# Tethered underwater inspection ROV

## Who needs it and why
A rental firm hires out small ROVs to inspect ships' hulls, dams and fish farms. Customers knock them about, and a unit under repair earns nothing.

## Goals
- Move in every direction and hold any attitude, to look under hulls
- 4K video, recorded on a microSD card
- At least 7,000 lm of light, aimed by hand
- At least four sockets for powered accessories
- Battery changed on deck without tools, in 2 minutes
- Propeller changed on the quay with one hand tool, in 10 minutes

## Targets
- Depth 150 m, IP68
- Push: 50 N ahead, 30 N sideways, 30 N up or down
- Installed propulsion power 1,560 W, on a 21.6 V supply
- Two hours' work per charge at a mean draw of 120 W
- Mass up to 9 kg
- Packed, it fits a case of 750 × 350 × 300 mm inside
- With power lost it rises by itself, in fresh and salt water

## Must fit
- The firm's 3.6 mm tether: M16 × 1 underwater plug, and a snap hook that takes the pull, up to 400 N straight back
- The firm's accessories, up to a 2.2 kg water sampler. They clamp on two parallel 8 mm round bars, 63 mm between centres, and locate by a 4 mm cross pin in 30 mm steps

## Environment
- Salt water, sun on deck, air from 0 to 40 °C

## Volume, cost and maker
- 1,000 a year
- Cost to make: 2,000 dollars or less
- Maker: a machining and plastics moulding shop
- Casting tools for metal can't be paid back at this volume
- One fitter builds each vehicle with hand tools

**Design reasoning**

## What the jobs demand

At 150 m the water presses with 1.5 MPa. The tether's 400 N must reach the hull without passing through the battery, which has to come out. Hire work adds knocks, sand and frequent battery changes. So I want few moving seals, and outer parts that can be replaced without opening the electronics.

## Pushing in every direction

| Layout | Push ahead at 14 N per thruster | Result |
|---|---|---|
| Four level thrusters toed in 30°, four upright | 4 × 14 × 0.866 = 48 N | misses 50 N; toed in less, it misses 30 N sideways |
| Eight slanted thrusters | 8 × 14 × 0.654 = 73 N | chosen |

The axes rise or fall 41° and toe in 30°. All eight then work in every direction. The 14 N at 0.15 N·m is an estimate, still to be tested.

| Direction | Asked of each thruster | Estimated total |
|---|---|---|
| Ahead | 50 / (8 × 0.654) = 9.6 N | 73 N |
| Sideways | 30 / (8 × 0.377) = 9.9 N | 42 N |
| Up or down | 30 / (8 × 0.656) = 5.7 N | 73 N |

The worst case needs about 0.15 × 9.9/14 = 0.11 N·m, against a rated 0.15. Half the propellers run in reverse in most moves, which will use up some of this margin.

Each propeller is 70.8 mm across and turns in a duct with about 1 mm of clearance. It sits directly on a flooded outrunner motor, so there is no gearbox and no shaft seal to wear. A 4 mm stainless shaft runs in two polymer bushes lubricated by water. Thrust on the rotor's 47 mm² bearing face is 14/47 = 0.3 MPa, at 1.5 m/s when it turns at 4,200 rpm. The bushes' maker must say whether they bear this 0.45 MPa·m/s in sandy water.

## Two dry cabins in line

One cabin would expose the electronics at every battery change. Two 116 mm cabins side by side, with 80 mm ducts beside them, would be 392 mm wide and miss the case. So the battery lies behind the electronics.

Eighteen cells would store 227 Wh, or 1.9 hours at 120 W. Twenty-four, six in series and four in parallel, store 24 × 3.6 × 3.5 = 302 Wh, or 2.5 hours.

Between the two tubes sits an eight-sided hub with two rows of sockets. Its sixteen places serve eight thrusters, two lamps, five accessories and the card reader.

## Keeping 1.5 MPa out

Both cabins use 116 mm aluminium tube with the same end seals: two 2 mm cords per joint, squeezed 20%. The cost aim decides this. One diameter shares tooling and seals, and turned parts need no casting tools.

The main tube thins to 1.6 mm to save weight. Its hoop stress is 1.5 × 58/1.6 = 54 MPa. The longer battery tube is the weaker one in buckling. Taken as 2 mm thick over 221 mm, with its stiffening lands left out, it should buckle near 3.8 MPa, from 2.42E(t/D)^2.5 / [0.92(L/D − 0.45√(t/D))].

The battery's front cap is the more critical piece. Its 7 mm plate has a 24 mm hole, and with a free rim would see about 2.5 × 1.5 × (51/7)² = 199 MPa. The alloy yields near 275 MPa. The spigot stiffens the rim, but I claim no more than 150 m. The valve and screw holes are left out, and must be worked in before release.

## Taking the tether's pull

Four 8 mm rods run from frame to frame and double as the accessory bars. An aluminium eye spans the upper pair, and the hook pulls on it. The eye's neck, taken without its fillets, sees 400 × 20.5 / 100 mm³ = 82 MPa. The 27.5 mm offset from hook to rods puts 5.5 N·m into each rod, about 170 MPa at the set screw's seat, below the 275 MPa yield; fatigue there is still to be worked out. A collar then passes the pull to the hub. Its upper M3 screws take at most 400 × 146 / (2 × 96) = 304 N each, and yield near 2,260 N.

The sampler at mid-span of one rod gives 21.6 × 241/4 = 1,300 N·mm, or 30 MPa at a notch.

## A battery that finds its own way home

The battery's nose has 0.25 mm of radial clearance where it docks, and its connector must meet blind. Held only at the rear frame, the nose would droop on the way in. Two acetal shoes therefore slide in a runner below it, and a funnel catches the first shoe.

Two sprung pins lock the nose. Pulled 5.5 mm and turned a quarter, they stay out. At the tail, a flexible plate hooks into the rear frame. Its lever drops over two posts and a slide switch keeps it shut.

## Lamps meant to survive a knock

Each lamp has a 4,000 lm LED and swings on a toothed hinge with 15° steps, clamped by an M5 wing knob. Friction alone would depend on how hard a customer tightens it. What knock the teeth, arms and frames survive isn't shown yet; it needs an impact sum and a drop test. The lamps fold over the hull for packing.

## Pieces, materials and processes

| Family | Material | Process | What it asks of the shape |
|---|---|---|---|
| Tubes, caps, hub, lamp bodies | 6061-T6, anodised | turned, some milled | round sections, threads or set screws |
| Lock collar | 6061-T6 | milled | flat steps from two sides |
| Rods; rails | 6061-T6 | sawn; bent tube | constant section |
| Runner, tether eye | 6061-T6 | extruded, cut | one profile |
| Frames, ducts, sleeves | ASA | moulded | draft; slides in the frames |
| Propellers, motor caps | PP-GF30 | moulded | draft, cored hubs |
| Lamp arms, supports | PA6-GF30 | moulded | draft, a steel thread insert |
| Shafts, pivot sleeves, lock pins | stainless 316 | turned | round |
| Shoes; latch parts | acetal | turned; moulded | sliding faces, flexible hooks |
| Floats | polyurethane foam | moulded, painted | simple fillings |

ASA bears sunlight, and neither ASA nor PP swells in water. Motors, cells, LEDs, camera, sockets, plugs, valves, seals and screws are bought.

## Leads and boards

Every thruster and lamp lead ends in an M16 plug at the hub. Front thruster leads follow the rails; rear ones pass through the sleeves. Motor cores are potted into a strut, so motor, duct and lead are replaced together. Eight motor drives sit on a cross-shaped heat sink under the power and control boards.

## Building and servicing it

1. Fit sockets, bulkhead and collar to the hub.
2. Hold the heat sink 50 mm off, plug in the motor leads, then lower it. Stack the boards and camera, and close the cabin.
3. Add rods, tether eye, runner, frames with their thrusters, and rails.
4. Plug in the leads, close the sleeves and fit the lamps.
5. Build the battery, slide it home, and fit lock pins and lever.

A propeller comes off with three socket screws.

The cells' strips are laser-welded, which a fitter with hand tools can't do, so the cell layers must be bought in welded.

## Check against the brief

| Target | Verdict |
|---|---|
| All directions, any attitude | To be tested; eight thrusters give all six motions |
| 4K video, microSD | Met by the bought 4K camera, encoder and card reader; the flat window narrows the 150° lens to about 93° in water |
| 7,000 lm, aimed by hand | To be tested: the LEDs give 8,000 lm, of which reflectors and glass take a share; above 12.5%, brighter LEDs are needed |
| Four accessory sockets | Met: five |
| Battery in 2 minutes | No tools needed; time to be tested |
| Propeller in 10 minutes | One hex key; time to be tested |
| 150 m, IP68 | To be tested under pressure; the front cap is the piece to watch |
| Push 50 / 30 / 30 N | To be tested; estimates above |
| 1,560 W at 21.6 V | Met as installed: 8 × 195 W. The cells give 72 A for seconds and 40 A beyond, shared with lamps and electronics, so not every motor gets full power at once |
| Two hours at 120 W | To be tested in cold water: 2.5 hours from nominal capacity, 2.0 if the cold takes a fifth. That leaves nothing for ageing, which needs more cells, and foam to carry them |
| 9 kg | Met: rated 8 kg, estimated 7.80 kg |
| Packed size | Met: about 632 × 295 × 250 mm, tether plug included |
| Rises without power | To be tested: about 0.11 kg of lift estimated in fresh water, 0.31 kg in salt water |
| Tether plug, 400 N pull | Plug fits; made parts stay below yield by calculation, fatigue is open, bought hook and clamp to be tested |
| Accessory bars, 2.2 kg sampler | Met for strength (30 of 275 MPa) and fit (8 mm bars 63 mm apart, notched every 30 mm). Open: the sampler needs its own float, as the vehicle has no spare lift; the firm must tell us its weight in water |
| Salt, sun, 0 to 40 °C | To be tested; the lamps dim themselves when hot in air. UV-stabilised PP, PA6 and acetal, and insulation between steel screws and aluminium, must first be specified |
| 2,000 dollars | Not costed, so the parts list must be priced before release; served by one tube size, moulded outer parts, no cast metal and no shaft seals |

Mass and lift nearly cancel, so each vehicle is trimmed in a tank. The centre of buoyancy lies only about 1.4 mm above the centre of mass. That makes any attitude easy to hold, but the vehicle hardly rights itself without power.

## Rising in fresh water

With sleeves 20 mm wide, holding 0.19 litres of foam, the vehicle would be 0.08 kg too heavy to rise in fresh water. Turning that into 0.10 kg of lift takes (0.08 + 0.10) / (1.00 − 0.29) = 0.25 litres more of the 0.29 kg/l foam. So the four sleeves are 28 mm wide and stand 26 mm out from the rail's axis, and their eight floats hold 0.46 litres. The 0.27 litres gained give 0.27 × 0.71 − 0.08 = 0.11 kg of lift; the larger shells take only about 4 g of it.

The sleeves' outer edges reach about 1 mm into the jets, if these run straight, so the push has to be tested with the sleeves on. The foam has to be corrected once a first vehicle has been weighed in fresh water, since 0.11 kg is only 1.4% of its estimated mass.

In the sea the lift grows to 7.91 × 1.025 − 7.80 = 0.31 kg. Taking out the four lower floats, at 42 g each, leaves 0.14 kg; they must go back in for fresh water.

design.py (build123d, millimetres) builds the pieces and their assembly, and ends with product, the parts list, where each made piece names the folder of its shop programs. Its other words: bodies: what moves as one, the first standing still; joins: how the copies of a body hold; joints: a tree, each at 0 in the pose drawn; springs: their two ends; cables: drawn only; order: each copy with the way it comes from, and how far; show: about six seconds of the product at work; limbs: a latch, tab or flap that bends as part of its piece; yearly: how many are made in a year; spec: the ratings, loads, sizes and flows of such a product; drives: what moves each axis; tools: tool points with their payload; balances: it walks, flies, swims or balances. Part 1 of 4:

FILE: design.py
"""Hull coordinates: x to port, y up, z forward, from the point on the hull axis midway between the frames.
A station is a z in them. A turned section lists corners (r, z); (r, z, R) is reached by an arc of radius R."""

import functools
from math import asin, atan2, copysign, cos, degrees, exp, hypot, pi, radians, sin, sqrt, tan

from build123d import *


SIDES = (1, -1)
QUARTERS = [(sx, sy) for sx in SIDES for sy in SIDES]
AXIS_HEIGHT = 98
HULL_R = 58
ROD_X, ROD_Y, ROD_D, ROD_END = 31.5, 60, 8, 229
RAIL_X, RAIL_Y, RAIL_D, RAIL_END = 137, 60, 10, 235.5
RAIL_SCREW_Z = 231.5
MOUTH = (81.5, 66.5, 250)  # centre of the mouth of the upper port front duct
RISE, TOE = 41, 30  # slant of the thruster axes
DRAFT = 1


def lean(depth, angle=DRAFT):
    """What a drafted face moves sideways over a depth."""
    return depth * tan(radians(angle))


def polar(r, angle):
    return r * cos(radians(angle)), r * sin(radians(angle))


def outline(corners, plane=Plane.XY):
    """A closed sketch through corners; a third number is the radius of the arc that leads there, + for clockwise."""
    with BuildSketch(plane) as sketch:
        with BuildLine():
            for a, b in zip(corners, [*corners[1:], corners[0]]):
                if len(b) > 2:
                    RadiusArc(a[:2], b[:2], b[2])
                else:
                    Line(a[:2], b[:2])
        make_face()
    return sketch.sketch


def section(corners):
    """Half the section of a round piece, to be revolved about z."""
    return outline(corners, Plane.XZ)


def turned(outside, inside=None):
    """The section between an outside and an inside that both run toward +z; without an inside it is solid."""
    inside = inside or [(0, outside[0][1]), (0, outside[-1][1])]
    back = [(*a[:2], *(-r for r in b[2:])) for a, b in zip(inside, [*inside[1:], ()])]
    return section([*outside, *back[::-1]])


def flipped(corners):
    """The same corners end for end."""
    return [(a[0], -a[1], *b[2:]) for a, b in zip(corners, [*corners[1:], ()])][::-1]


def shifted(corners, by):
    return [(c[0], c[1] + by, *c[2:]) for c in corners]


def groove(r, floor, z, width):
    return [(r, z), (floor, z), (floor, z + width), (r, z + width)]


def peg(at, d, length, way=(0, 0, 1), draft=0):
    """A round body from a point along a direction, for a hole or a boss; draft narrows it on the way."""
    plane = Plane(at, z_dir=way)
    return Solid.make_cone(d / 2, d / 2 - lean(length, draft), length, plane) if draft else Solid.make_cylinder(d / 2, length, plane)


def slab(x0, x1, y0, y1, z0, z1):
    return Solid.make_box(x1 - x0, y1 - y0, z1 - z0, Plane((x0, y0, z0)))


def hole(at, way, d, depth, **more):
    """A drilled hole; tap, tap_depth and countersink as a jig drills them."""
    return dict(at=tuple(at), along=tuple(way), d=d, depth=depth, **more)


COARSE = {2: 0.4, 2.5: 0.45, 3: 0.5, 4: 0.7, 5: 0.8, 6: 1}


def tapped(at, way, m, thread, depth):
    return hole(at, way, round(m - COARSE[m], 2), depth, tap=m, tap_depth=thread)


def bores(holes):
    """The rooms that a list of holes takes; a thread is plain, at its major diameter."""
    rooms = []
    for h in holes:
        start, r = Plane(h["at"], z_dir=h["along"]), h.get("ream", h["d"]) / 2
        mouth = h.get("countersink", h.get("tap", 2 * r)) / 2
        corners = [(0, -0.5), (mouth, -0.5)]
        if "countersink" in h:
            corners += [(mouth, 0), (h.get("tap", 2 * r) / 2, mouth - h.get("tap", 2 * r) / 2)]
        if "tap" in h:
            corners += [(h["tap"] / 2, h["tap_depth"]), (r, h["tap_depth"])]
        if h["depth"] > h.get("tap_depth", 0):
            corners.append((r, h["depth"]))
        rooms.append(start * Solid.revolve(section([*corners, (0, h["depth"])]).face(), 360, Axis.Z))
    return rooms


# ---------------------------------------------------------------- thrusters
# Thruster coordinates: z outward along the shaft from the duct's mouth, y toward the thick strut.

DUCT_R, DUCT_LENGTH, DUCT_PARTING, THROAT_R = 40.1, 54, -13, 36.4
DUCT_TAIL_R, DUCT_BELLY = 38, (39.6, -28)
DUCT_WALL = [(38.6, 0), (39.9, 0), (DUCT_R, DUCT_PARTING), DUCT_BELLY, (DUCT_TAIL_R, -DUCT_LENGTH), (36.9, -DUCT_LENGTH), (THROAT_R, DUCT_PARTING), (37, -7)]
POD_R, POD_TOP, POD_FOOT, POD_FLOOR = 17.6, 4, -7, 2.5
POD_SCREW_R, PROP_SCREW_R, POD_SCREWS = 11.5, 9.5, (30, 150, 270)
STRUTS, STRUT_T, STRUT_TIP, STRUT_TURN = (210, 330), 2.6, -2.5, 20
STRUT_KNEE = (20, POD_FOOT), (33, DUCT_PARTING)  # the struts deepen toward the wall
CABLE_STRUT_W, CABLE_WAY_W, LEAD_R, PILOT_D = 7.8, 3.2, 10, 10
EARS = [(118, 85, 211), (42.5, 54.5, 224), (62.3, 12, 238)]  # hull coordinates of the ears' seats on a frame
EAR_T, EAR_W, EAR_HOLE, EAR_PAD = 3, 8.6, 3.4, 0.6
CAP_TIP, PROP_RIM, PROP_SHOULDER, PROP_TIP = 27, -9, -36, -59
RECESS_D, SCREW_CLEAR = 7.2, 2.9
PROP_R, PROP_BORE_R, BLADE_R, BLADES = 18.5, 16.4, 35.4, 3
BLADE_PHASE = 90
PROP_PITCH, BLADE_MID, BLADE_EDGE, BLADE_CAMBER = 84, -25, 0.9, 1.7
BLADE_PLAN = [(17.5, -30), (23, -24), (30, -16), (BLADE_R, -9), (BLADE_R, 11), (30, 14), (23, 19), (17.5, 26)]  # radius, angle
ROTOR_SEAT = -32
PROP_SCREW_SEAT = -36


def thruster_plane(sx=1, sy=1, sz=1):
    """Thruster coordinates at a corner of the hull."""
    axis = Vector(-sx * cos(radians(RISE)) * sin(radians(TOE)), sy * sin(radians(RISE)), sz * cos(radians(RISE)) * cos(radians(TOE)))
    return Plane((sx * MOUTH[0], sy * MOUTH[1], sz * MOUTH[2]), x_dir=Vector(0, sy, 0).cross(axis).rotate(Axis((0, 0, 0), axis), sx * sy * sz * STRUT_TURN), z_dir=axis)


def in_duct(point):
    return thruster_plane().to_local_coords(Vector(point))


def ear_holes():
    """The ears' screws run along the hull."""
    aft = in_duct((0, 0, 0)) - in_duct((0, 0, 1))
    return [hole(in_duct((x, y, z - EAR_T)), -aft, EAR_HOLE, EAR_T + 1) for x, y, z in EARS]


def ear_prism(ear, grow=0, draft=0):
    """An ear's outline, carried along the duct's axis."""
    centre = in_duct((ear[0], ear[1], ear[2] - EAR_T / 2))
    with BuildPart() as prism:
        with BuildSketch(Plane.XY.offset(centre.Z - 30)):
            with Locations(Rot(0, 0, degrees(atan2(centre.Y, centre.X))) * Pos((hypot(centre.X, centre.Y) + 30) / 2)):
                SlotCenterToCenter(hypot(centre.X, centre.Y) - 30, EAR_W + 2 * grow + 2 * lean(30, draft))
        extrude(amount=60, taper=draft)
    return prism.part


def aft_of(station):
    """All that lies aft of a station, in thruster coordinates."""
    return thruster_plane().location.inverse() * slab(-300, 300, -300, 300, station - 200, station)


def duct_moulding():
    with BuildPart() as part:
        revolve(section(DUCT_WALL), Axis.Z)
        throat = peg((0, 0, -70), 2 * THROAT_R + 2.8, 90)
        pad = peg((0, 0, -50), 2 * DUCT_R + 0.9, 50 + DUCT_PARTING, draft=0.6)  # runs out above each ear, so that the ear leaves the mould
        for ear in EARS:
            add((ear_prism(ear, draft=DRAFT) & aft_of(ear[2])) - aft_of(ear[2] - EAR_T) - throat)
            add((ear_prism(ear, EAR_PAD) & pad) - aft_of(ear[2] - EAR_T) - throat)
        revolve(section([(0, POD_FOOT), (PROP_R, POD_FOOT), (POD_R, POD_TOP), (0, POD_TOP)]), Axis.Z)
        crown = Solid.revolve(section([(14, POD_FOOT), *STRUT_KNEE, (38.9, DUCT_PARTING), (38.9, STRUT_TIP), (14, POD_TOP - 0.5)]).face(), 360, Axis.Z)
        for angle, width in [*((a, STRUT_T) for a in STRUTS), (90, CABLE_STRUT_W)]:
            blade = outline([(-width / 2, DUCT_PARTING - 1), (width / 2, DUCT_PARTING - 1), (width / 2 - 0.6, POD_TOP), (0.6 - width / 2, POD_TOP)], Plane.YZ)
            add(Rot(0, 0, angle) * (Solid.extrude(blade.face(), (40, 0, 0)) & crown))
        floor = POD_FOOT + POD_FLOOR
        pocket = peg((0, 0, POD_TOP + 1), 2 * POD_R - 4, POD_TOP + 1 - floor, (0, 0, -1), DRAFT)
        add(pocket.cut(*(peg((*polar(POD_SCREW_R + 1, a), floor - 1), 8, 16, draft=0.6) for a in POD_SCREWS)), mode=Mode.SUBTRACT)
        add(cable_way(), mode=Mode.SUBTRACT)
        add([peg((*polar(POD_SCREW_R, a), POD_TOP + 1), SCREW_CLEAR + 0.3, 13, (0, 0, -1), 0.6) for a in POD_SCREWS], mode=Mode.SUBTRACT)
        add(peg((0, 0, floor + 1), PILOT_D + 0.3, 5, (0, 0, -1), DRAFT), mode=Mode.SUBTRACT)
    return part.part


def cable_way(grow=0):
    """The channel in the thick strut: up through the pod's floor, outward, and down through the duct's wall."""
    with BuildPart() as way:
        floor = [(LEAD_R - 2.2 - grow, 8), (LEAD_R - 2 - grow, POD_FOOT - 1), (LEAD_R + 3.6 + grow, POD_FOOT - 1), (LEAD_R + 6.5, -5.4 - grow), (21, -5.4 - grow), (36, -11.2 - grow), (43, -13.6 - grow), (43, 8)]
        extrude(outline(floor, Plane.YZ), amount=3, both=True)
        half = CABLE_WAY_W / 2 + grow
        extrude(outline([(-half, -18), (half, -18), (half + 0.3, 9), (-half - 0.3, 9)], Plane.XZ), amount=50, both=True, mode=Mode.INTERSECT)
    return way.part


def make_right_duct():
    with BuildPart() as part:
        add(duct_moulding())
        add(bores(ear_holes()), mode=Mode.SUBTRACT)
    return part.part


def make_left_duct():
    with BuildPart() as part:
        add(make_right_duct())
        mirror(about=Plane.YZ, mode=Mode.REPLACE)
    return part.part


CAP_SCREW_SEAT = 5.6


def make_motor_cap():
    with BuildPart() as cap:
        revolve(section([(0, POD_TOP), (POD_R, POD_TOP), (0.6, CAP_TIP, -36), (0, CAP_TIP)]), Axis.Z)
        room = Solid.revolve(section([(0, POD_TOP), (POD_R - 2.1, POD_TOP), (0.8, CAP_TIP - 3, -34), (0, CAP_TIP - 3)]).face(), 360, Axis.Z)
        add(room.cut(*(peg((*polar(POD_SCREW_R + 0.6, a), POD_TOP), RECESS_D + 3, 22, draft=-DRAFT) for a in POD_SCREWS)), mode=Mode.SUBTRACT)
        for a in POD_SCREWS:
            add(peg((*polar(POD_SCREW_R, a), CAP_SCREW_SEAT), RECESS_D - 0.6, 22, draft=-DRAFT), mode=Mode.SUBTRACT)
            add(peg((*polar(POD_SCREW_R, a), POD_TOP), SCREW_CLEAR, 2), mode=Mode.SUBTRACT)
    return cap.part


def helicoid(lift, span=40, bulge=0):
    """What lies on the motor's side of a blade face, which is a screw surface of the propeller's pitch."""
    rows = [[Vector(*polar(r, a), BLADE_MID + PROP_PITCH * a / 360 + lift - bulge * (1 - (a / span) ** 2) * (46 - r) / 28) for a in range(-span, span + 1, span // 4)] for r in (15, 23, 31, 39)]
    return Solid.extrude(Face.make_surface_from_array_of_points(rows, tol=0.005), (0, 0, 45))


def blade():
    with BuildPart() as plan:
        with BuildSketch(Plane.XY.offset(PROP_RIM)):
            with BuildLine():
                corners = [polar(*p) for p in BLADE_PLAN]
                Spline(*corners[:4])
                RadiusArc(corners[3], corners[4], -BLADE_R)
                Spline(*corners[4:])
                Line(corners[-1], corners[0])
            make_face()
        extrude(amount=PROP_SHOULDER - PROP_RIM - 2)
    return (plan.part & helicoid(-BLADE_EDGE, 44, BLADE_CAMBER)) - helicoid(0, 48)


def make_right_propeller():
    with BuildPart() as prop:
        revolve(section([(0, PROP_RIM), (0, PROP_TIP), (0.6, PROP_TIP), (PROP_R - 0.2, PROP_SHOULDER, -33), (PROP_R, BLADE_MID), (PROP_R - 0.25, PROP_RIM)]), Axis.Z)
        one = blade()
        add([Rot(0, 0, 360 / BLADES * k + BLADE_PHASE) * one for k in range(BLADES)])
        room = Rot(0, 0, POD_SCREWS[0]) * Solid.revolve(section([(0, PROP_RIM), (0, PROP_TIP + 3), (0.8, PROP_TIP + 3), (PROP_BORE_R - 0.25, PROP_SHOULDER, -31), (PROP_BORE_R + 0.1, PROP_RIM)]).face(), 360, Axis.Z)
        add(room.cut(*(peg((*polar(PROP_SCREW_R + 1.4, a), ROTOR_SEAT), RECESS_D + 4.8, 26, (0, 0, -1), -DRAFT) for a in POD_SCREWS)), mode=Mode.SUBTRACT)
        for a in POD_SCREWS:
            add(peg((*polar(PROP_SCREW_R, a), PROP_SCREW_SEAT), RECESS_D - 0.6, 22, (0, 0, -1), -DRAFT), mode=Mode.SUBTRACT)
            add(peg((*polar(PROP_SCREW_R, a), ROTOR_SEAT), SCREW_CLEAR, 5, (0, 0, -1), DRAFT), mode=Mode.SUBTRACT)
    return prop.part


def make_left_propeller():
    with BuildPart() as part:
        add(make_right_propeller())
        mirror(about=Plane.YZ, mode=Mode.REPLACE)
    return part.part


# Motor coordinates: the thruster's, from the pod's foot.
BASE_T, POST_END, BASE_PILOT, CLIP_Z, THRUST_WASHER_T = 4, -19, 2.5, 4.2, 0.8
HUB_SEAT, HUB_RIM = ROTOR_SEAT - POD_FOOT, ROTOR_SEAT - POD_FOOT + 3
MOTOR_BASE = ([(4.1, POST_END), (4.5, POST_END + 0.4), (4.5, -5.5), (5.5, -5.5), (5.5, -BASE_T), (14.7, -BASE_T), (15, 0.3 - BASE_T), (15, 0), (PILOT_D / 2, 0), (PILOT_D / 2, BASE_PILOT - 0.5), (4.5, BASE_PILOT)],
              [(3.05, POST_END), (2.75, POST_END + 0.3), (2.75, BASE_PILOT - 0.3), (3.05, BASE_PILOT)])
MOTOR_BASE_HOLES = [*(tapped((*polar(POD_SCREW_R, a), 0), (0, 0, -1), 2.5, BASE_T + 1, BASE_T + 1) for a in POD_SCREWS), hole((0, LEAD_R, 0), (0, 0, -1), 4.5, BASE_T + 1)]
ROTOR_HUB = ([(15.7, HUB_SEAT), (16, HUB_SEAT + 0.3), (16, HUB_RIM), (14.48, HUB_RIM), (14.48, -20.3), (14.2, -20), (4.5, -20), (4.5, -19.85)], [(2, HUB_SEAT), (2, -20.15), (2.3, -19.85)])
ROTOR_HOLES = [tapped((*polar(PROP_SCREW_R, a), HUB_SEAT), (0, 0, 1), 2.5, 6, 7.5) for a in POD_SCREWS]
SHAFT = [(1.7, HUB_SEAT), (2.01, HUB_SEAT + 0.8), (2.01, -19.8), (1.98, -19.6), *groove(1.98, 1.6, CLIP_Z, 0.7), (1.98, 6.7), (1.68, 7)]  # the seat in the hub is knurled
JUNCTION_Z, JUNCTION_TOP = -44.5, 46


def make_motor_base():
    with BuildPart() as part:
        revolve(turned(*MOTOR_BASE), Axis.Z)
        add(bores(MOTOR_BASE_HOLES), mode=Mode.SUBTRACT)
    return part.part


def make_rotor_hub():
    with BuildPart() as part:
        revolve(turned(*ROTOR_HUB), Axis.Z)
        add(bores(ROTOR_HOLES), mode=Mode.SUBTRACT)
    return part.part


def make_shaft():
    with BuildPart() as part:
        revolve(turned(SHAFT), Axis.Z)
    return part.part


def make_bush():
    """Flanged polymer bush, 4 x 5.5 x 6, to ISO 3547."""
    with BuildPart() as part:
        revolve(turned([(2.5, -5.25), (2.79, -4.8), (2.79, 0), (4.75, 0), (4.75, 0.75)], [(2.02, -5.25), (2.02, 0.75)]), Axis.Z)
    return part.part


def make_stator():
    """Twelve wound teeth, potted; the leads leave through a neck that keys it to the base."""
    with BuildPart() as part:
        revolve(turned([(11, -18.8), (11.6, -17), (12.6, -17), (12.6, -7), (11.6, -7), (11, -4.8)], [(6, -18.8), (6, -17), (4.52, -17), (4.52, -5.5), (6, -5.5), (6, -4.8)]), Axis.Z)
        with PolarLocations(12.6, 12):
            with Locations((0, 0, -12)):
                Box(1.6, 1.2, 12, mode=Mode.SUBTRACT)
        add(peg((0, LEAD_R, -6), 4.4, 6))
    return part.part


def make_magnet_ring():
    """Fourteen magnets in a steel ring."""
    with BuildPart() as part:
        revolve(turned([(16, HUB_RIM), (16, -6)], [(14.5, HUB_RIM), (14.5, -6)]), Axis.Z)
        with PolarLocations(13.8, 14):
            with Locations((0, 0, -12)):
                Box(1.7, 4.4, 11)
    return part.part


def make_lead_junction():
    """Where the motor's three tails are potted to the round lead; it lies on the duct."""
    with BuildPart() as part:
        with BuildSketch(Plane.ZX.offset(36)):
            with Locations((JUNCTION_Z, 0)):
                RectangleRounded(16, 17, 4)
        extrude(amount=JUNCTION_TOP - 36)
        fillet(part.faces().sort_by(Axis.Y)[-1].edges(), 1.5)
        revolve(turned([(DUCT_TAIL_R + 0.03, -DUCT_LENGTH), (DUCT_BELLY[0] + 0.03, DUCT_BELLY[1])]), Axis.Z, mode=Mode.SUBTRACT)
    return part.part


# ---------------------------------------------------------------- end frames
# Frame coordinates: the hull's, from the station of the rod bosses; the rear frame is turned about y.

FRAME_Z, FRAME_WALL, FRAME_DEPTH, FRAME_EDGE = 224, 2.5, 10.5, 2
CROWN, SWEEP_R = 53, 350  # height of the skin on the axis, and its radius across the hull
CURL, CURL_Y = 34, 92  # how far the wings have curled back at that height
NECK, NECK_X, NECK_Y = 43, 73, 51  # how far the skin falls round the nose, and to where
WING = [(123, 0), (125, 11.5), (132.5, 22.5), (141.5, 35.5), (145.5, 49), (144, 64), (140, 77), (132, 86.5), (120.5, 92.5), (103, 97.3), (83, 96.9), (65.5, 90), (52, 78.5), (43, 67),
        (38, 58.5), (30, 54.5), (18, 57.5), (0, 60)]
WINDOW = [(73, 0), (70.5, 18.5), (95, 13), (115.5, 15.5), (111.5, 0)]  # middle, corner, middle, corner, middle
WINDOW_DEPTH, WINDOW_BEVEL, WINDOW_CORNER = 5.5, 14, 1.5
NOSE_HOLE_R, ROD_BOSS_D, ROD_BOSS_TOP, ROD_SCREW_SEAT = 36, 12.4, 15, 8
DUCT_HOLE_D, DUCT_HOLE_FROM = 81.5, -56
RAIL_PAD_Z = RAIL_SCREW_Z - FRAME_Z - 1
RAIL_SOCKET_Z, RAIL_PAD_X, EAR_BOSS_D, EAR_PILOT = 2, 145.2, 6.2, 2.5
EAR_PILOT_DEPTHS = (15, 8, 27.5)
COLLAR_R, COLLAR_TOP, COLLAR_BORE_R = 62.8, 40, 58.5
POST_X, POST_W, POST_Z, POST_T, POST_TOP = 14, 7, 31, 4.5, 74.5
HOOD_Y, LIP_END, LIP_W, LIP_T, LIP_TOP, CHEEK_T = -68, 62, 25, 2.2, -65.15, 2.2
LIP_WINDOW, CATCH_ANGLE = (5, 49.5, 56.5, 6.5), 55  # window: x, from, to, width; its far edge is undercut, so that a pull draws the barb in
# The battery's shoes slide in a runner, whose dovetail lies in the hood and in the lock collar
RUNNER_FOOT, RUNNER_TOP, RUNNER_FLOOR, RUNNER_W, RUNNER_WAY, RUNNER_LEAN, RUNNER_STOP = -65, -59.2, -63.4, 16.4, 10.4, 19, 28
RIBS = [(127, 16, -35), (137, 29, -35), (144, 44, -10), (140, 75, 25), (132, 87, 50), (110, 96, 80)]  # foot on the rim, direction
RIB_T, RIB_LENGTH = 1.2, 7


def skin(x, y):
    """Height of a frame's outer face: two swept wings, which fall away round the nose."""
    wing = CROWN - x * x / (2 * SWEEP_R) - CURL * (abs(y) / CURL_Y) ** 3.3
    brow, softness = NECK_Y + 5 * exp(-((x / 22) ** 2)), 8 - 3 * exp(-((x / 35) ** 2))
    return wing - NECK * exp(-((x / NECK_X) ** 4)) / (1 + exp((brow - abs(y)) / softness))


def rim(x, y):
    """Height of the edge of a frame's rim; between the rod bosses it is level."""
    level = exp(-((x / 47) ** 6))
    return (1 - level) * (skin(x, y) - FRAME_DEPTH)


@functools.cache
def under(height, inset=0, size=0):
    """All that lies behind a face of a frame, or behind its parallel further in."""
    def point(x, y):
        normal = Vector(height(x - 0.1, y) - height(x + 0.1, y), height(x, y - 0.1) - height(x, y + 0.1), 0.2).normalized()
        return Vector(x, y, height(x, y)) - normal * inset
    half_x, half_y = 156 + size, 106 + size
    rows = [[point(half_x * i / 22, half_y * j / 20) for j in range(-20, 21)] for i in range(-22, 23)]
    return Solid.extrude(Face.make_surface_from_array_of_points(rows, tol=0.08, min_deg=3, max_deg=3), (0, 0, -170))


def in_arcs(spot, count, steps):
    """A closed smooth wire through spot(t), in several arcs."""
    way = lambda t: (spot(t + 1e-4) - spot(t - 1e-4)) * (5e3 / count)
    return Wire([Edge.make_spline([spot((k + i / steps) / count) for i in range(steps + 1)], [way(k / count), way((k + 1) / count)], parameters=[i / steps for i in range(steps + 1)], scale=False) for k in range(count)])


@functools.cache
def butterfly(inset=0):
    """A frame's outline, carried along the hull with draft."""
    half = WING + [(-x, y) for x, y in WING[-2::-1]]
    curve = Edge.make_spline([Vector(*p) for p in half + [(x, -y) for x, y in half[-2:0:-1]]], periodic=True)
    ring = lambda z: in_arcs(lambda t: curve @ (t % 1) + Vector(0, 0, 1).cross(curve % (t % 1)) * (inset + lean(z, 0.7)) + Vector(0, 0, z), 12, 12)
    return Solid.make_loft([ring(-45), ring(65)], ruled=True)


@functools.cache
def window(side, grow=0, depth=WINDOW_DEPTH + 2, bevel=WINDOW_BEVEL):
    """The four-cornered opening between two ducts, from a depth under the skin outward."""
    inner, a, top, b, outer = WINDOW
    slope = (skin(*b) - skin(*a)) / (b[0] - a[0])
    low = lambda p: (p[0], -p[1])
    def ring(rise):
        with BuildSketch() as sketch:
            with BuildLine():
                for arc in ((low(a), inner, a), (a, top, b), (b, outer, low(b)), (low(b), low(top), low(a))):
                    ThreePointArc(*arc)
            make_face()
            offset(amount=WINDOW_CORNER + grow + lean(rise + WINDOW_DEPTH, bevel))
        arcs = [[Vector(side * p.X, p.Y, skin(*a) + slope * (p.X - a[0]) + rise) for p in (e @ 0, e @ 0.5, e @ 1)] for e in sketch.edges()]
        return Wire([Edge.make_three_point_arc(*arc) for arc in sorted(arcs, key=lambda arc: atan2(arc[1].Y, abs(arc[1].X) - top[0]) % 6.2)])
    return Solid.make_loft([ring(-depth), ring(4)], ruled=True)


def duct_holes():
    return [Pos(0, 0, -FRAME_Z) * thruster_plane(sx, sy).location * peg((0, 0, DUCT_HOLE_FROM), DUCT_HOLE_D - 2 * lean(-DUCT_HOLE_FROM, 0.6), 150, draft=-0.6) for sx, sy in QUARTERS]


def frame_holes():
    """The cross screws into the rails."""
    return [hole((sx * RAIL_PAD_X, sy * RAIL_Y, RAIL_SCREW_Z - FRAME_Z), (-sx, 0, 0), 4.3, 5.5) for sx, sy in QUARTERS]


def rod_holes():
    """The recesses for the rods' screws."""
    return [peg((sx * ROD_X, sy * ROD_Y, ROD_SCREW_SEAT), 8.1, 32, draft=-DRAFT) for sx, sy in QUARTERS]


def frame_shell(outside=(), keep=()):
    """What both frames share: skin, rim, windows, ribs, and the bosses for rods, rails and ducts."""
    with BuildPart() as frame:
        add(butterfly() & under(skin))
        fillet(frame.faces().sort_by(Axis.Z)[-1].edges(), FRAME_EDGE)
        with BuildSketch(Plane.XY.offset(-20)):
            with Locations(*((sx * ROD_X, sy * (ROD_Y - 4)) for sx, sy in QUARTERS)):
                SlotCenterToCenter(8, ROD_BOSS_D + 2 * lean(20), rotation=90)
        extrude(amount=20 + ROD_BOSS_TOP, taper=DRAFT)
        for body in outside:
            add(body)
        with BuildSketch(Plane((RAIL_PAD_X - lean(2, 0.7), 0, RAIL_PAD_Z), x_dir=(0, 1, 0), z_dir=(1, 0, lean(1, 0.7)))):
            with GridLocations(2 * RAIL_Y, 0, 2, 1):
                RectangleRounded(11, 11, 3.5)
        pads = extrude(amount=-4.5)
        mirror(pads, Plane.YZ)
        add(under(rim, 0, 3), mode=Mode.SUBTRACT)
        solid = [window(side, FRAME_WALL, WINDOW_DEPTH, 2) for side in SIDES]
        bosses, sockets = [], []
        for sx, sy in QUARTERS:
            solid.append(peg((sx * ROD_X, sy * ROD_Y, -8), ROD_BOSS_D - 0.8, 48, draft=-DRAFT))
            for x, y, angle in RIBS:
                blade = outline([(-RIB_T / 2, -18), (RIB_T / 2, -18), (RIB_T / 2 + 0.3, 14), (-RIB_T / 2 - 0.3, 14)], Plane.YZ)
                way = degrees(atan2(sy * sin(radians(angle)), sx * cos(radians(angle))))
                solid.append(Pos(sx * x, sy * y, skin(x, y)) * Rot(0, 0, way) * Solid.extrude(blade.face(), (-RIB_LENGTH, 0, 0)))
            for (x, y, z), depth in zip(EARS, EAR_PILOT_DEPTHS):
                bosses.append(peg((sx * x, sy * y, z - FRAME_Z), EAR_BOSS_D, 45, draft=-0.6))
                sockets.append(peg((sx * x, sy * y, z - FRAME_Z), EAR_PILOT, depth, draft=0.6))
            bosses.append(peg((sx * RAIL_X, sy * RAIL_Y, RAIL_SOCKET_Z), RAIL_D + 3.8, 25, draft=-0.6))
            sockets.append(peg((sx * RAIL_X, sy * RAIL_Y, RAIL_END - FRAME_Z), RAIL_D + 0.15, 14, (0, 0, -1), -0.6))
            sockets.append(peg((sx * (RAIL_X - 1), sy * RAIL_Y, RAIL_END - FRAME_Z), RAIL_D - 3, 2.6, draft=10))
            sockets.append(peg((sx * ROD_X, sy * ROD_Y, ROD_END - FRAME_Z), ROD_D + 0.15, 9, (0, 0, -1), -DRAFT))
            sockets.append(peg((sx * ROD_X, sy * ROD_Y, 2), 4.4, 8))
        add((butterfly(FRAME_WALL) & under(skin, FRAME_WALL)).cut(*solid, *keep), mode=Mode.SUBTRACT)
        add([boss & under(skin, FRAME_WALL / 2) for boss in bosses])
        add([*sockets, *rod_holes(), *(window(side) for side in SIDES)], mode=Mode.SUBTRACT)
    return frame.part


def nose_hole(grow=0):
    return peg((0, 0, 38), 2 * (NOSE_HOLE_R + grow), 25, draft=-2)


def front_frame_moulding():
    with BuildPart() as frame:
        add(frame_shell())
        add([nose_hole(), *duct_holes()], mode=Mode.SUBTRACT)
    return frame.part


def hood(inset=0):
    """The channel under the rear frame's collar, for the battery's runner."""
    def ring(z):
        e = inset + lean(z, 0.7)
        return outline([(-24 + 1.3 * e, -52), (-13 + 0.6 * e, HOOD_Y + e), (13 - 0.6 * e, HOOD_Y + e), (24 - 1.3 * e, -52)], Plane.XY.offset(z)).face().outer_wire()
    return Solid.make_loft([ring(-10), ring(COLLAR_TOP + (25 if inset else -0.5))], ruled=True)


def battery_way(grow=0):
    return peg((0, 0, 55), 2 * (COLLAR_BORE_R + grow), 70, (0, 0, -1), -DRAFT)


def runner_flank(y, play=0):
    """A point on the runner's outer flank, or so much beside it."""
    return RUNNER_W / 2 + play - lean(y - RUNNER_FOOT, RUNNER_LEAN), y


def catch_edge(y):
    """The station of the undercut edge of the lip's windows at a height."""
    return LIP_WINDOW[2] + lean(LIP_TOP - y, CATCH_ANGLE)


def lip_windows():
    x, near, _, width = LIP_WINDOW
    top = LIP_TOP + 0.6
    with BuildPart() as windows:
        for sx in SIDES:
            extrude(outline([(HOOD_Y, near - 0.1), (top, near), (top, catch_edge(top)), (HOOD_Y, catch_edge(HOOD_Y))], Plane.YZ.offset(sx * x)), amount=width / 2, both=True)
    return windows.part


def funnel(grow=0):
    """Leads the battery's shoes from between the lip's cheeks into the runner."""
    narrow, wide = RUNNER_WAY / 2 + grow, LIP_W / 2 - CHEEK_T + grow
    corners = [(narrow, RUNNER_STOP), (wide, COLLAR_TOP - 0.5), (-wide, COLLAR_TOP - 0.5), (-narrow, RUNNER_STOP)]
    return Solid.extrude(outline(corners, Plane.XZ.offset(56)).face(), (0, -12, 0))


def runner_ribs():
    """Two ribs that lean over the runner's flanks, and the funnel's walls, which stop its end."""
    def ring(sx, z):
        gap = 0.15 + lean(RUNNER_STOP - z, 0.6)
        corners = [runner_flank(y, play) for y, play in ((HOOD_Y + 1, gap), (HOOD_Y + 1, 2.3 - gap), (-56, 2.3 - gap), (-56, gap))]
        return outline([(sx * x, y) for x, y in corners], Plane.XY.offset(z)).face().outer_wire()
    ribs = [Solid.make_loft([ring(sx, -12), ring(sx, RUNNER_STOP + 5)], ruled=True) for sx in SIDES]
    return (funnel(3.3).fuse(*ribs) - funnel()).solids()


def rear_frame_moulding():
    collar = peg((0, 0, -10), 2 * (COLLAR_R + lean(10, 2)), COLLAR_TOP + 10, draft=2)
    with BuildPart() as frame:
        add(frame_shell([collar, hood()], [peg((0, 0, -10), 2 * COLLAR_BORE_R + 5.4, 70, draft=-0.6)]))
        with BuildSketch(Plane.XY.offset(COLLAR_TOP - 2)):
            with Locations((0, LIP_TOP - LIP_T / 2)):
                Rectangle(LIP_W - CHEEK_T, LIP_T)
        extrude(amount=LIP_END - COLLAR_TOP + 2, taper=0.6)
        add(lip_windows(), mode=Mode.SUBTRACT)
        with BuildSketch(Plane.ZX.offset(COLLAR_BORE_R - 1)):
            with Locations(*((POST_Z + POST_T / 2, sx * POST_X) for sx in SIDES)):
                Rectangle(POST_T, POST_W)
        extrude(amount=POST_TOP - COLLAR_BORE_R + 1, taper=0.6)
        add([battery_way(), hood(FRAME_WALL).cut(*runner_ribs())], mode=Mode.SUBTRACT)
        for sx in SIDES:
            cheek = lambda z, top, e: outline([(sx * x, y) for x, y in ((LIP_W / 2 - CHEEK_T + e, LIP_TOP - LIP_T + e), (LIP_W / 2 - e, LIP_TOP - LIP_T + e), (LIP_W / 2 - e, top), (LIP_W / 2 - CHEEK_T + e, top))], Plane.XY.offset(z))
            loft([cheek(COLLAR_TOP - 2, -59.5, 0), cheek(LIP_END, -62.5, lean(LIP_END - COLLAR_TOP + 2, 0.6))], ruled=True)
        add(duct_holes(), mode=Mode.SUBTRACT)
    return frame.part


def make_front_frame():
    with BuildPart() as frame:
        add(front_frame_moulding())
        add(bores(frame_holes()), mode=Mode.SUBTRACT)
    return frame.part


def make_rear_frame():
    with BuildPart() as frame:
        add(rear_frame_moulding())
        add(bores(frame_holes()), mode=Mode.SUBTRACT)
    return frame.part


# ---------------------------------------------------------------- rods, rails and sleeves

NOTCHES, NOTCH_D, NOTCH_DEPTH = [185, 155, 125, *range(2, -179, -30)], 4, 0.9
ROD_SEATS, ROD_SEAT_DEPTH = (20.5, -216.7), 1  # for the set screws of lock collar and tether bar
ROD_HOLES = [*(tapped((0, 0, s * ROD_END), (0, 0, -s), 4, 10.5, 12) for s in SIDES), *(hole((0, ROD_D / 2, z), (0, -1, 0), 3.3, ROD_SEAT_DEPTH) for z in ROD_SEATS)]
SLEEVE_X, JOG_FROM, JOG_R, JOG_ANGLE = 122, 104, 30, 28
JOG_STRAIGHT = (RAIL_X - SLEEVE_X - 2 * JOG_R * (1 - cos(radians(JOG_ANGLE)))) / sin(radians(JOG_ANGLE))
JOG_TO = JOG_FROM + 2 * JOG_R * sin(radians(JOG_ANGLE)) + JOG_STRAIGHT * cos(radians(JOG_ANGLE))
SUPPORT_SCREWS, RAIL_WALL = (154, 175), 2  # the rail is a flooded tube, and its screws take both walls
RAIL_HOLES = [*(tapped((RAIL_D / 2, 0, s * RAIL_SCREW_Z), (-1, 0, 0), 4, 11, 11) for s in SIDES),
              *(tapped((0, RAIL_D / 2, s * z), (0, -1, 0), 3, 11, 11) for s in SIDES for z in SUPPORT_SCREWS)]
SLEEVE_LENGTH, SLEEVE_W, SLEEVE_WALL, LUG_LENGTH = 171, 28, 1.8, 15  # width and top give the floats room to lift the vehicle in fresh water
SLEEVE_TOP, SLEEVE_BELLY, LUG_FOOT = 26, -12.5, -23.5
BACK_R, BELLY_R, LUG_BLEND, LUG_CORNER = 8, 6, 4, 6.5
VENT_D, VENT_Z = 3, 50  # on the belly's seam: the sleeve floods and drains through them
LEAD_Y, LEAD_D = -18, 4
SLEEVE_SCREWS = [(-9.5, -77), (18.5, 0), (-9.5, 77)]  # y, z
SLEEVE_BOSS_D, FLOAT_PLAY, FLOAT_NOTCH_SHIFT = 7.2, 0.1, 3  # the floats lie loose in the shells, and come out to trim for sea water
SLEEVE_SCREW_SEAT, SLEEVE_GAP = 3.5, 0.3  # the screws draw the halves onto the rail across the gap


def make_rod():
    with BuildPart() as rod:
        Cylinder(ROD_D / 2, 2 * ROD_END)
        chamfer(rod.edges().filter_by(GeomType.CIRCLE), 0.4)
        with Locations(*((0, ROD_D / 2 + NOTCH_D / 2 - NOTCH_DEPTH, z) for z in NOTCHES)):
            Cylinder(NOTCH_D / 2, ROD_D, rotation=(0, 90, 0), mode=Mode.SUBTRACT)
        add(bores(ROD_HOLES), mode=Mode.SUBTRACT)
    return rod.part


def make_rail():
    tangent, inward = JOG_R * tan(radians(JOG_ANGLE / 2)), SLEEVE_X - RAIL_X
    with BuildPart() as rail:
        with BuildLine(Plane.XZ):
            FilletPolyline((0, -RAIL_END), (0, tangent - JOG_TO), (inward, -JOG_FROM - tangent), (inward, JOG_FROM + tangent), (0, JOG_TO - tangent), (0, RAIL_END), radius=JOG_R)
        with BuildSketch(Plane.XY.offset(-RAIL_END)):
            Circle(RAIL_D / 2)
            Circle(RAIL_D / 2 - RAIL_WALL, mode=Mode.SUBTRACT)
        sweep()
        chamfer([f.outer_wire().edge() for f in rail.faces().filter_by(Plane.XY)], 0.5)
        add(bores(RAIL_HOLES), mode=Mode.SUBTRACT)
    return rail.part


def sleeve_body(inset=0, lugs=True):
    """Half a sleeve, from its parting plane toward +x: a long back, and a lug at each end that blends into its belly."""
    end, notch = SLEEVE_LENGTH / 2 - inset, SLEEVE_LENGTH / 2 - LUG_LENGTH + inset
    top, belly, foot = SLEEVE_TOP - inset, SLEEVE_BELLY + inset, LUG_FOOT + inset
    half = [(top, end), (foot, end), (foot, notch), (belly, notch)] if lugs else [(top, end), (belly, end)]
    with BuildPart() as body:
        with BuildSketch(Plane.YZ) as side:
            Polygon(*half, *((y, -z) for y, z in half[::-1]), align=None)
            for y, r in ((belly, LUG_BLEND + inset), (foot, LUG_CORNER - inset)) * lugs:
                fillet([v for v in side.vertices() if abs(v.X - y) + abs(abs(v.Y) - notch) < 0.01], r)
        extrude(amount=SLEEVE_W / 2 - inset, dir=(1, 0, 0), taper=DRAFT)
        fillet(body.faces().sort_by(Axis.X)[-1].edges().sort_by(Axis.Y)[-1], BACK_R - inset)
        fillet([e for e in body.faces().sort_by(Axis.X)[-1].edges() if e.center().Y < 0 and abs(e.center().Z) < end - 1], BELLY_R - inset)
    return body.part


def sleeve_vents(grow=0):
    return [peg((0, SLEEVE_BELLY + SLEEVE_WALL + 1, s * VENT_Z), VENT_D + 2 * grow, SLEEVE_WALL + 2, (0, -1, 0)) for s in SIDES]


def lead_way(grow=0):
    with BuildSketch(Plane.XY.offset(-SLEEVE_LENGTH)) as sketch:
        with Locations((0, LEAD_Y)):
            SlotOverall(2 * (LEAD_D + grow) + 1.6, LEAD_D + 2 * grow + 0.8)
    return sketch.sketch


def sleeve_shell(boss_d):
    """A half shell with its bosses; its end walls are notched for the leads, and for the rail, which they grip."""
    with BuildPart() as shell:
        add(sleeve_body())
        bosses = [peg((-1, y, z), boss_d, SLEEVE_W, (1, 0, 0), -0.6) for y, z in SLEEVE_SCREWS]
        add(sleeve_body(SLEEVE_WALL).cut(*bosses), mode=Mode.SUBTRACT)
        Cylinder(RAIL_D / 2, SLEEVE_LENGTH + 2, mode=Mode.SUBTRACT)
        extrude(lead_way(), amount=2 * SLEEVE_LENGTH, mode=Mode.SUBTRACT)
        add(sleeve_vents(), mode=Mode.SUBTRACT)
        split(bisect_by=Plane.YZ.offset(SLEEVE_GAP / 2))
    return shell.part


def make_outer_sleeve():
    with BuildPart() as shell:
        add(sleeve_shell(5))
        add([peg((0, y, z), 1.9, 7.5, (1, 0, 0), 0.6) for y, z in SLEEVE_SCREWS], mode=Mode.SUBTRACT)
    return shell.part


def make_inner_sleeve():
    with BuildPart() as shell:
        add(sleeve_shell(SLEEVE_BOSS_D))
        for y, z in SLEEVE_SCREWS:
            add([peg((0, y, z), 2.5, 4, (1, 0, 0)), peg((SLEEVE_SCREW_SEAT, y, z), 4.5, SLEEVE_W / 2, (1, 0, 0), -DRAFT)], mode=Mode.SUBTRACT)
    return shell.part


def float_notches():
    """Where a float clears the bosses of its shell."""
    r, rooms = SLEEVE_BOSS_D / 2 + FLOAT_PLAY, []
    for y, z in SLEEVE_SCREWS:
        with BuildSketch(Plane.YZ.offset(-1)) as notch:
            with Locations((y + copysign(FLOAT_NOTCH_SHIFT, y), z + copysign(10, z) * (z != 0))):
                RectangleRounded(20, 20 * (z != 0) + 2 * r + 0.2, 1)
        rooms.append(extrude(notch.sketch, amount=SLEEVE_W, taper=-0.6, mode=Mode.PRIVATE))
    return rooms


def make_float():
    """Fills a shell round the rail."""
    with BuildPart() as part:
        add(sleeve_body(SLEEVE_WALL + FLOAT_PLAY, lugs=False))
        Cylinder(RAIL_D / 2 + FLOAT_PLAY, SLEEVE_LENGTH, mode=Mode.SUBTRACT)
        add(float_notches(), mode=Mode.SUBTRACT)
        split(bisect_by=Plane.YZ.offset(SLEEVE_GAP / 2))
    return part.part


# ---------------------------------------------------------------- main cabin
# Walls

TUBE_BORE_R, SEAL_BORE_R, SEAL_LENGTH = 54.5, 55, 20
MOUTH_R, BAY_RAMP = 55.4, 3.5  # the seals pass the screw holes in a wider mouth; bays (from, to, radius) thin the walls, for buoyancy
SPIGOT_R, SPIGOT_LENGTH, SPIGOT_SEALS, SET_SCREW_AT = 54.95, 18, (7.7, 12.4), 4
GROOVE_W, GROOVE_DEPTH, FINE_GROOVE_W, FINE_GROOVE_DEPTH = 2.7, 1.55, 2.1, 1.15  # for cords of 2 and 1.5
SPIGOT = [(SPIGOT_R, 0), *(c for z in SPIGOT_SEALS for c in groove(SPIGOT_R, SPIGOT_R - GROOVE_DEPTH, z, GROOVE_W)), (SPIGOT_R, SPIGOT_LENGTH - 1.2), (SPIGOT_R - 0.6, SPIGOT_LENGTH)]
SPIGOT_BORE = [(51, 6), (52, 7), (52, SPIGOT_LENGTH - 0.5), (52.5, SPIGOT_LENGTH)]
SET_SCREW_ANGLES = (0, 90, 180, 270)
MAIN_TUBE_Z, MAIN_TUBE_LENGTH, MAIN_BAYS = 108, 114, [(22, 92, 56.4)]

NOSE_Z = MAIN_TUBE_Z + MAIN_TUBE_LENGTH
HUB_Z, HUB_FLANGE, HUB_FLAT, HUB_BORE_R, HUB_POCKET = 34, 4, 47, 42, 19
HUB_LENGTH = MAIN_TUBE_Z - HUB_Z
HUB_FACE = MAIN_TUBE_Z + SPIGOT_LENGTH
PORT_ROWS, PORT_ANGLES, PORT_D, PORT_SCREW_AT = (86, 51), range(0, 360, 45), 14, 14
TIE_R, TIE_ANGLES = 45.5, (0, 90, 180, 270)
RING_R, RING_ANGLES = 45.5, [22.5 + 45 * k for k in range(8)]
COLLAR_SCREW_R, COLLAR_SCREW_ANGLES = 53.5, (45, 135, 225, 315)


def radial(r, angle, z):
    """A point on the outside, and the way from it to the axis."""
    return (*polar(r, angle), z), (*polar(-1, angle), 0)


def set_screw_seats(z):
    """Blind seats in a spigot, outside its seals, for the tips of the tube's screws."""
    return [hole(*radial(SPIGOT_R, a, z), 2.9, 2.4) for a in SET_SCREW_ANGLES]


def bay_rooms(bore_r, bays, ramp=BAY_RAMP):
    """Widenings of a bore, with a ramp at each end."""
    return [Solid.revolve(section([(bore_r, a), (r, a + ramp), (r, b - ramp), (bore_r, b)]).face(), 360, Axis.Z) for a, b, r in bays]


def tube_section(length):
    mouth = [(MOUTH_R + 0.3, 0), (MOUTH_R, 0.3), (MOUTH_R, 5.6), (SEAL_BORE_R, 7), (SEAL_BORE_R, SEAL_LENGTH), (TUBE_BORE_R, SEAL_LENGTH + 1)]
    return [(HULL_R - 0.3, 0), (HULL_R, 0.3), (HULL_R, length - 0.3), (HULL_R - 0.3, length)], mouth + shifted(flipped(mouth), length)


def tube_holes(length):
    return [tapped(*radial(HULL_R, a, z), 2.5, 4.5, 4.5) for a in SET_SCREW_ANGLES for z in (SET_SCREW_AT, length - SET_SCREW_AT)]


def tube(length, bays):
    with BuildPart() as part:
        revolve(turned(*tube_section(length)), Axis.Z)
        add([*bay_rooms(TUBE_BORE_R, bays), *bores(tube_holes(length))], mode=Mode.SUBTRACT)
    return part.part


def make_main_tube():
    return tube(MAIN_TUBE_LENGTH, MAIN_BAYS)


HUB = ([(HULL_R - 0.3, 0), (HULL_R, 0.3), (HULL_R, HUB_LENGTH), *shifted(SPIGOT, HUB_LENGTH)],
       [(HUB_BORE_R + 0.5, 0), (HUB_BORE_R, 1), (HUB_BORE_R, HUB_FACE - HUB_Z - 0.3), (HUB_BORE_R + 0.3, HUB_FACE - HUB_Z)])
HUB_HOLES = [*(tapped((*polar(RING_R, a), 0), (0, 0, 1), 2.5, 6, 7.5) for a in RING_ANGLES),
             *(tapped((*polar(COLLAR_SCREW_R, a), 0), (0, 0, 1), 3, 5.5, 5.5) for a in COLLAR_SCREW_ANGLES),
             *(tapped((*polar(TIE_R, a), HUB_FACE - HUB_Z), (0, 0, -1), 3, 9, 11) for a in TIE_ANGLES),
             *set_screw_seats(HUB_LENGTH + SET_SCREW_AT)]
PORT_THREAD, PORT_DRILL, HUB_BAYS = 4.6, 5.6, [(25.5, 43.5, 44.5), (60.5, 72, 44.5)]


def port_plane(angle, station):
    """A port's coordinates: z outward from the hub's flat, x toward its screws."""
    return Plane((*polar(HUB_FLAT, angle), station), x_dir=(*polar(1, angle + 90), 0), z_dir=(*polar(1, angle), 0))


def port_holes(plane):
    screws = [tapped(plane.from_local_coords((s * PORT_SCREW_AT, 0, 0)), -plane.z_dir, 2.5, PORT_THREAD, PORT_DRILL) for s in SIDES]
    return [hole(plane.origin, -plane.z_dir, PORT_D - 0.3, 10, ream=PORT_D, countersink=PORT_D + 1), *screws]


def hub_pocket():
    """Hollows the spigot between the four bosses of the tie rods."""
    r = SPIGOT_BORE[1][0]
    with BuildSketch() as sketch:
        Circle(r)
        with PolarLocations(r, len(TIE_ANGLES)):
            Rectangle(2 * (r - HUB_BORE_R + 2), 9, mode=Mode.SUBTRACT)
        fillet([v for v in sketch.vertices() if hypot(v.X, v.Y) > r - 0.01 and min(abs(v.X), abs(v.Y)) > 1], 4.5)
    return sketch.sketch


def make_hub():
    with BuildPart() as hub:
        revolve(turned(*HUB), Axis.Z)
        add(bay_rooms(HUB_BORE_R, HUB_BAYS), mode=Mode.SUBTRACT)
        with BuildSketch(Plane.XY.offset(HUB_FLANGE)):
            Circle(HULL_R + 1)
            RegularPolygon(HUB_FLAT, len(PORT_ANGLES), major_radius=False, rotation=22.5, mode=Mode.SUBTRACT)
        extrude(amount=HUB_LENGTH - 2 * HUB_FLANGE, mode=Mode.SUBTRACT)
        extrude(Pos(0, 0, HUB_FACE - HUB_Z) * hub_pocket(), amount=-HUB_POCKET, mode=Mode.SUBTRACT)
        add(bores([*HUB_HOLES, *(h for a in PORT_ANGLES for z in PORT_ROWS for h in port_holes(port_plane(a, z - HUB_Z)))]), mode=Mode.SUBTRACT)
    return hub.part


WINDOW_D, WINDOW_T, WINDOW_SEAT, CLEAR_R = 54, 6, 37.5, 21  # from the main tube's end
BEZEL_THREAD, GASKET_T, NOSE_TIP = 66, 0.5, 51  # a gasket of 0.6 is squeezed between each bezel and its glass
BEZEL_FOOT = WINDOW_SEAT + WINDOW_T + GASKET_T
NOSE = ([*flipped(SPIGOT), (HULL_R, 0), (HULL_R, 1.3), (55.3, 1.3), (55.3, 8), (52, 22), (45, 35), (38, 43), (35.6, 44.5), (35.6, NOSE_TIP - 0.5), (35.1, NOSE_TIP)],
        [*flipped(SPIGOT_BORE), (51, 14.5), (49.5, 21), (42.8, 33.3), (CLEAR_R - 1, 33.3), (CLEAR_R - 1, WINDOW_SEAT),
         (WINDOW_D / 2 + 0.05, WINDOW_SEAT), *groove(WINDOW_D / 2 + 0.05, WINDOW_D / 2 + 1.2, WINDOW_SEAT + 1.2, FINE_GROOVE_W), (WINDOW_D / 2 + 0.05, 42.2), (WINDOW_D / 2 + 0.5, 42.8),
         (BEZEL_THREAD / 2, 42.8), (BEZEL_THREAD / 2 + 0.2, 42.8), (BEZEL_THREAD / 2 + 0.2, 45), (BEZEL_THREAD / 2, 45), (BEZEL_THREAD / 2, NOSE_TIP)])
BEZEL = ([(BEZEL_THREAD / 2 - 0.7, 0), (BEZEL_THREAD / 2, 0.7), (BEZEL_THREAD / 2, 7), (BEZEL_THREAD / 2 - 0.6, 7.6)], [(CLEAR_R, 0), (CLEAR_R, 3.2), (30.5, 7.6)])
SPANNER_R, SPANNER_D, SPANNER_FLOOR, NOSE_BAYS = 27, 6, 3.2, [(2, 14, 52.8)]


def make_nose_cap():
    with BuildPart() as part:
        revolve(turned(*NOSE), Axis.Z)
        add([*bay_rooms(SPIGOT_BORE[0][0], NOSE_BAYS), *bores(set_screw_seats(-SET_SCREW_AT))], mode=Mode.SUBTRACT)
    return part.part


def spanner_slots(r, d, phase):
    """Four slots in a bezel's cone, open toward the axis."""
    with BuildSketch() as sketch:
        with PolarLocations(r - d / 2, 4, start_angle=phase):
            SlotCenterToCenter(d, d)
    return sketch.sketch


def make_camera_bezel():
    with BuildPart() as part:
        revolve(turned(*BEZEL), Axis.Z)
        extrude(Pos(0, 0, SPANNER_FLOOR) * spanner_slots(SPANNER_R, SPANNER_D, 45), amount=6, mode=Mode.SUBTRACT)
    return part.part


NOSE_FLOAT_R, NOSE_FLOAT_PLAY, NOSE_FLOAT_SLIT, NOSE_FLOAT_FROM, NOSE_FLOAT_TOP, GLUE_GAP = 58.2, 0.5, 2, 14, (48, 45), 0.05  # under the front frame's cowl


def nose_slope(grow=0):
    """The nose cap's outside from its widest to its neck."""
    return [(r + grow, z) for r, z in NOSE[0][-7:-3]]


def make_nose_float():
    """Fills half the room between the nose cap and the cowl; the slit between the two lets the air out."""
    slope, (inner, outer), inset = nose_slope(GLUE_GAP), NOSE_FLOAT_TOP, FRAME_WALL + NOSE_FLOAT_PLAY
    with BuildPart() as part:
        revolve(section([*slope, (slope[-1][0] - lean(inner - slope[-1][1], 3), inner), (NOSE_FLOAT_R - lean(outer - NOSE_FLOAT_FROM), outer), (NOSE_FLOAT_R, NOSE_FLOAT_FROM)]), Axis.Z)
        split(bisect_by=Plane.XY.offset(NOSE_FLOAT_FROM))
        split(bisect_by=Plane((NOSE_FLOAT_SLIT / 2, 0, NOSE_FLOAT_FROM), z_dir=(1, 0, -lean(1, 2 * DRAFT))))
        for room in (butterfly(inset), under(skin, inset)):
            add(Pos(0, 0, FRAME_Z - NOSE_Z) * room, mode=Mode.INTERSECT)
    return part.part


RECESS_R, BULKHEAD_FLANGE, BULKHEAD_T, BULKHEAD_SEALS = 49, 3, 7, (1.6, 5)
# Each half of the battery's connector sits in a plain bore; three unevenly spaced screws clock it, the same way in every cabin
CONNECTOR_D, CONNECTOR_EAR_T, CONNECTOR_SCREWS = 24, 2.5, [polar(18.5, a) for a in (90, 230, 310)]
CONTACTS = {"plus": (0, -4.2), "minus": (0, 4.2), "data": (7, 0)}  # in hull coordinates, for both halves
SENSOR_AT, VALVE_AT, PACK_VALVE_AT = (-26, -11), (28, -12), (0, -31)


def gland_hole(at, z):
    """M10 x 1 through a cabin's end, for a sensor or a valve."""
    return hole((*at, z), (0, 0, 1), 9, 11, tap=10, tap_depth=10, pitch=1)


def connector_holes(z, way):
    return [tapped((*at, z), (0, 0, way), 2.5, 4.2, 5) for at in CONNECTOR_SCREWS]


BULKHEAD = ([(RECESS_R - 0.4, -BULKHEAD_FLANGE), (RECESS_R, 0.4 - BULKHEAD_FLANGE), (RECESS_R, 0), (HUB_BORE_R - 0.05, 0),
             *(c for z in BULKHEAD_SEALS for c in groove(HUB_BORE_R - 0.05, HUB_BORE_R - 0.05 - FINE_GROOVE_DEPTH, z, FINE_GROOVE_W)), (HUB_BORE_R - 0.05, 8), (HUB_BORE_R - 0.5, 8.8)],
            [(CONNECTOR_D / 2, -BULKHEAD_FLANGE), (CONNECTOR_D / 2, BULKHEAD_T - BULKHEAD_FLANGE), (38.5, BULKHEAD_T - BULKHEAD_FLANGE), (38.5, 8.8)])
BULKHEAD_HOLES = [*(hole((*polar(RING_R, a), -BULKHEAD_FLANGE), (0, 0, 1), 2.9, 4, countersink=5.6) for a in RING_ANGLES),
                  *(gland_hole(at, -BULKHEAD_FLANGE) for at in (SENSOR_AT, VALVE_AT)), *connector_holes(-BULKHEAD_FLANGE, 1)]


def make_bulkhead():
    with BuildPart() as part:
        revolve(turned(*BULKHEAD), Axis.Z)
        add(bores(BULKHEAD_HOLES), mode=Mode.SUBTRACT)
    return part.part


SOCKET_THREAD, SOCKET_TOP, SOCKET_FLANGE = 16, 14, 2.5
CARD_THREAD, CARD_TOP = 20, 25
KNURL_PITCH, KNURL_DEPTH, KNURL_MARGIN = 1.6, 0.3, 2


def cap_section(r, thread, length):
    """A screw cap from its rim; its ceiling lies on the socket's seal."""
    return ([(r - 0.5, 0), (r, 0.5), (r, length + 1.4), (r - 0.8, length + 2.2)],
            [(thread / 2, 0), (thread / 2, length - 2.5), (thread / 2 + 0.2, length - 2.5), (thread / 2 + 0.2, length), (0, length), (0, length + 2.2)])


PORT_CAP_LENGTH, CARD_COVER_LENGTH = 9.5, 19
PORT_CAP = cap_section(10.5, SOCKET_THREAD, PORT_CAP_LENGTH)
CARD_COVER = cap_section(13.5, CARD_THREAD, CARD_COVER_LENGTH)


def knurl(r, start, end):
    """The flutes of a straight knurl."""
    flute = Solid.extrude(outline([(r - KNURL_DEPTH, 0), (r + KNURL_DEPTH, -2 * KNURL_DEPTH), (r + KNURL_DEPTH, 2 * KNURL_DEPTH)], Plane.XY.offset(start)).face(), (0, 0, end - start))
    flutes = round(2 * pi * r / KNURL_PITCH)
    return [Rot(0, 0, 360 / flutes * k) * flute for k in range(flutes)]


def screw_cap(shape):
    r, top = shape[0][1][0], shape[0][-1][1]
    with BuildPart() as part:
        revolve(turned(*shape), Axis.Z)
        add(knurl(r, KNURL_MARGIN, top - KNURL_MARGIN), mode=Mode.SUBTRACT)
    return part.part


def make_port_cap():
    return screw_cap(PORT_CAP)


def make_card_cover():
    return screw_cap(CARD_COVER)


# ---------------------------------------------------------------- battery lock

LOCK_T, EYE_T, EYE_R = 17, 7, 7
LOCK_Z = ROD_SEATS[0] - EYE_T / 2
PLUNGER_Z, PLUNGER_BOSS_X, PLUNGER_BOSS_W, PLUNGER_THREAD = 24, 62, 28, 10
RUNNER_SEAT = 5
LOCK_SCREW_SEAT, LOCK_FILLET = 11, 3.5
FLOOD_Z = 13  # two holes let air out and water in to the depth sensor
LOCK_HOLES = [*(hole((sx * PLUNGER_BOSS_X, 0, PLUNGER_Z - LOCK_Z), (-sx, 0, 0), 9, 16, tap=PLUNGER_THREAD, tap_depth=16, pitch=1) for sx in SIDES),
              *(tapped((sx * ROD_X, sy * (ROD_Y + EYE_R), EYE_T / 2), (0, -sy, 0), 3, 4.5, 4.5) for sx, sy in QUARTERS), *(hole(*radial(HULL_R, a, FLOOD_Z), 3, 10) for a in (90, 270))]


def lock_outline(eyes):
    """The collar's outline: a ring with two bosses, and at its rear the eyes for rods and runner."""
    with BuildSketch() as sketch:
        Circle(HULL_R)
        RectangleRounded(2 * PLUNGER_BOSS_X, PLUNGER_BOSS_W, 1.5)
        if eyes:
            for sx, sy in QUARTERS:
                with Locations((sx * ROD_X, sy * (ROD_Y - 10))):
                    SlotCenterToCenter(20, 2 * EYE_R, rotation=90)
            with Locations((0, -HULL_R)):
                RectangleRounded(RUNNER_W + 4, 2 * (-RUNNER_FOOT - HULL_R) + 5, 4)
        fillet([v for v in sketch.vertices() if abs(hypot(v.X, v.Y) - HULL_R) < 0.01], LOCK_FILLET)
    return sketch.sketch


def dovetail(foot, top, play=0):
    """The outline of the runner, or of its seat."""
    half = [runner_flank(y, play) for y in (foot, top)]
    with BuildSketch() as sketch:
        Polygon(*half, *((-x, y) for x, y in half[::-1]), align=None)
        fillet(sketch.vertices().filter_by(lambda v: v.Y < RUNNER_FLOOR or play > 0), 1.6)
    return sketch.sketch


def runner_seat():
    return dovetail(RUNNER_FOOT - 0.05, 0.6 - HULL_R, 0.1)


def make_lock_collar():
    with BuildPart() as part:
        extrude(lock_outline(True), amount=EYE_T)
        extrude(lock_outline(False), amount=LOCK_T)
        extrude(runner_seat(), amount=RUNNER_SEAT, mode=Mode.SUBTRACT)
        revolve(turned([(RECESS_R + 1.25, 0), (RECESS_R + 0.25, 1), (RECESS_R + 0.25, LOCK_T)]), Axis.Z, mode=Mode.SUBTRACT)
        add([peg((sx * ROD_X, sy * ROD_Y, 0), ROD_D + 0.2, EYE_T) for sx, sy in QUARTERS], mode=Mode.SUBTRACT)
        for a in COLLAR_SCREW_ANGLES:
            add([peg((*polar(COLLAR_SCREW_R, a), 0), 6, LOCK_SCREW_SEAT), peg((*polar(COLLAR_SCREW_R, a), 0), 3.4, LOCK_T)], mode=Mode.SUBTRACT)
        add(bores(LOCK_HOLES), mode=Mode.SUBTRACT)
    return part.part


# Plunger coordinates
BARREL_TOP, SPRING_SEAT, DEEP_SEAT, SHALLOW_SEAT, SEAT_W = 8, 1.5, 5, 0.8, 2.2
PIN_TIP, PIN_COLLAR, CROSS_PIN_Z, KNOB_Z = -15.4, -11, BARREL_TOP - DEEP_SEAT + 1, 8.5
PIN_PULL = DEEP_SEAT + 0.5
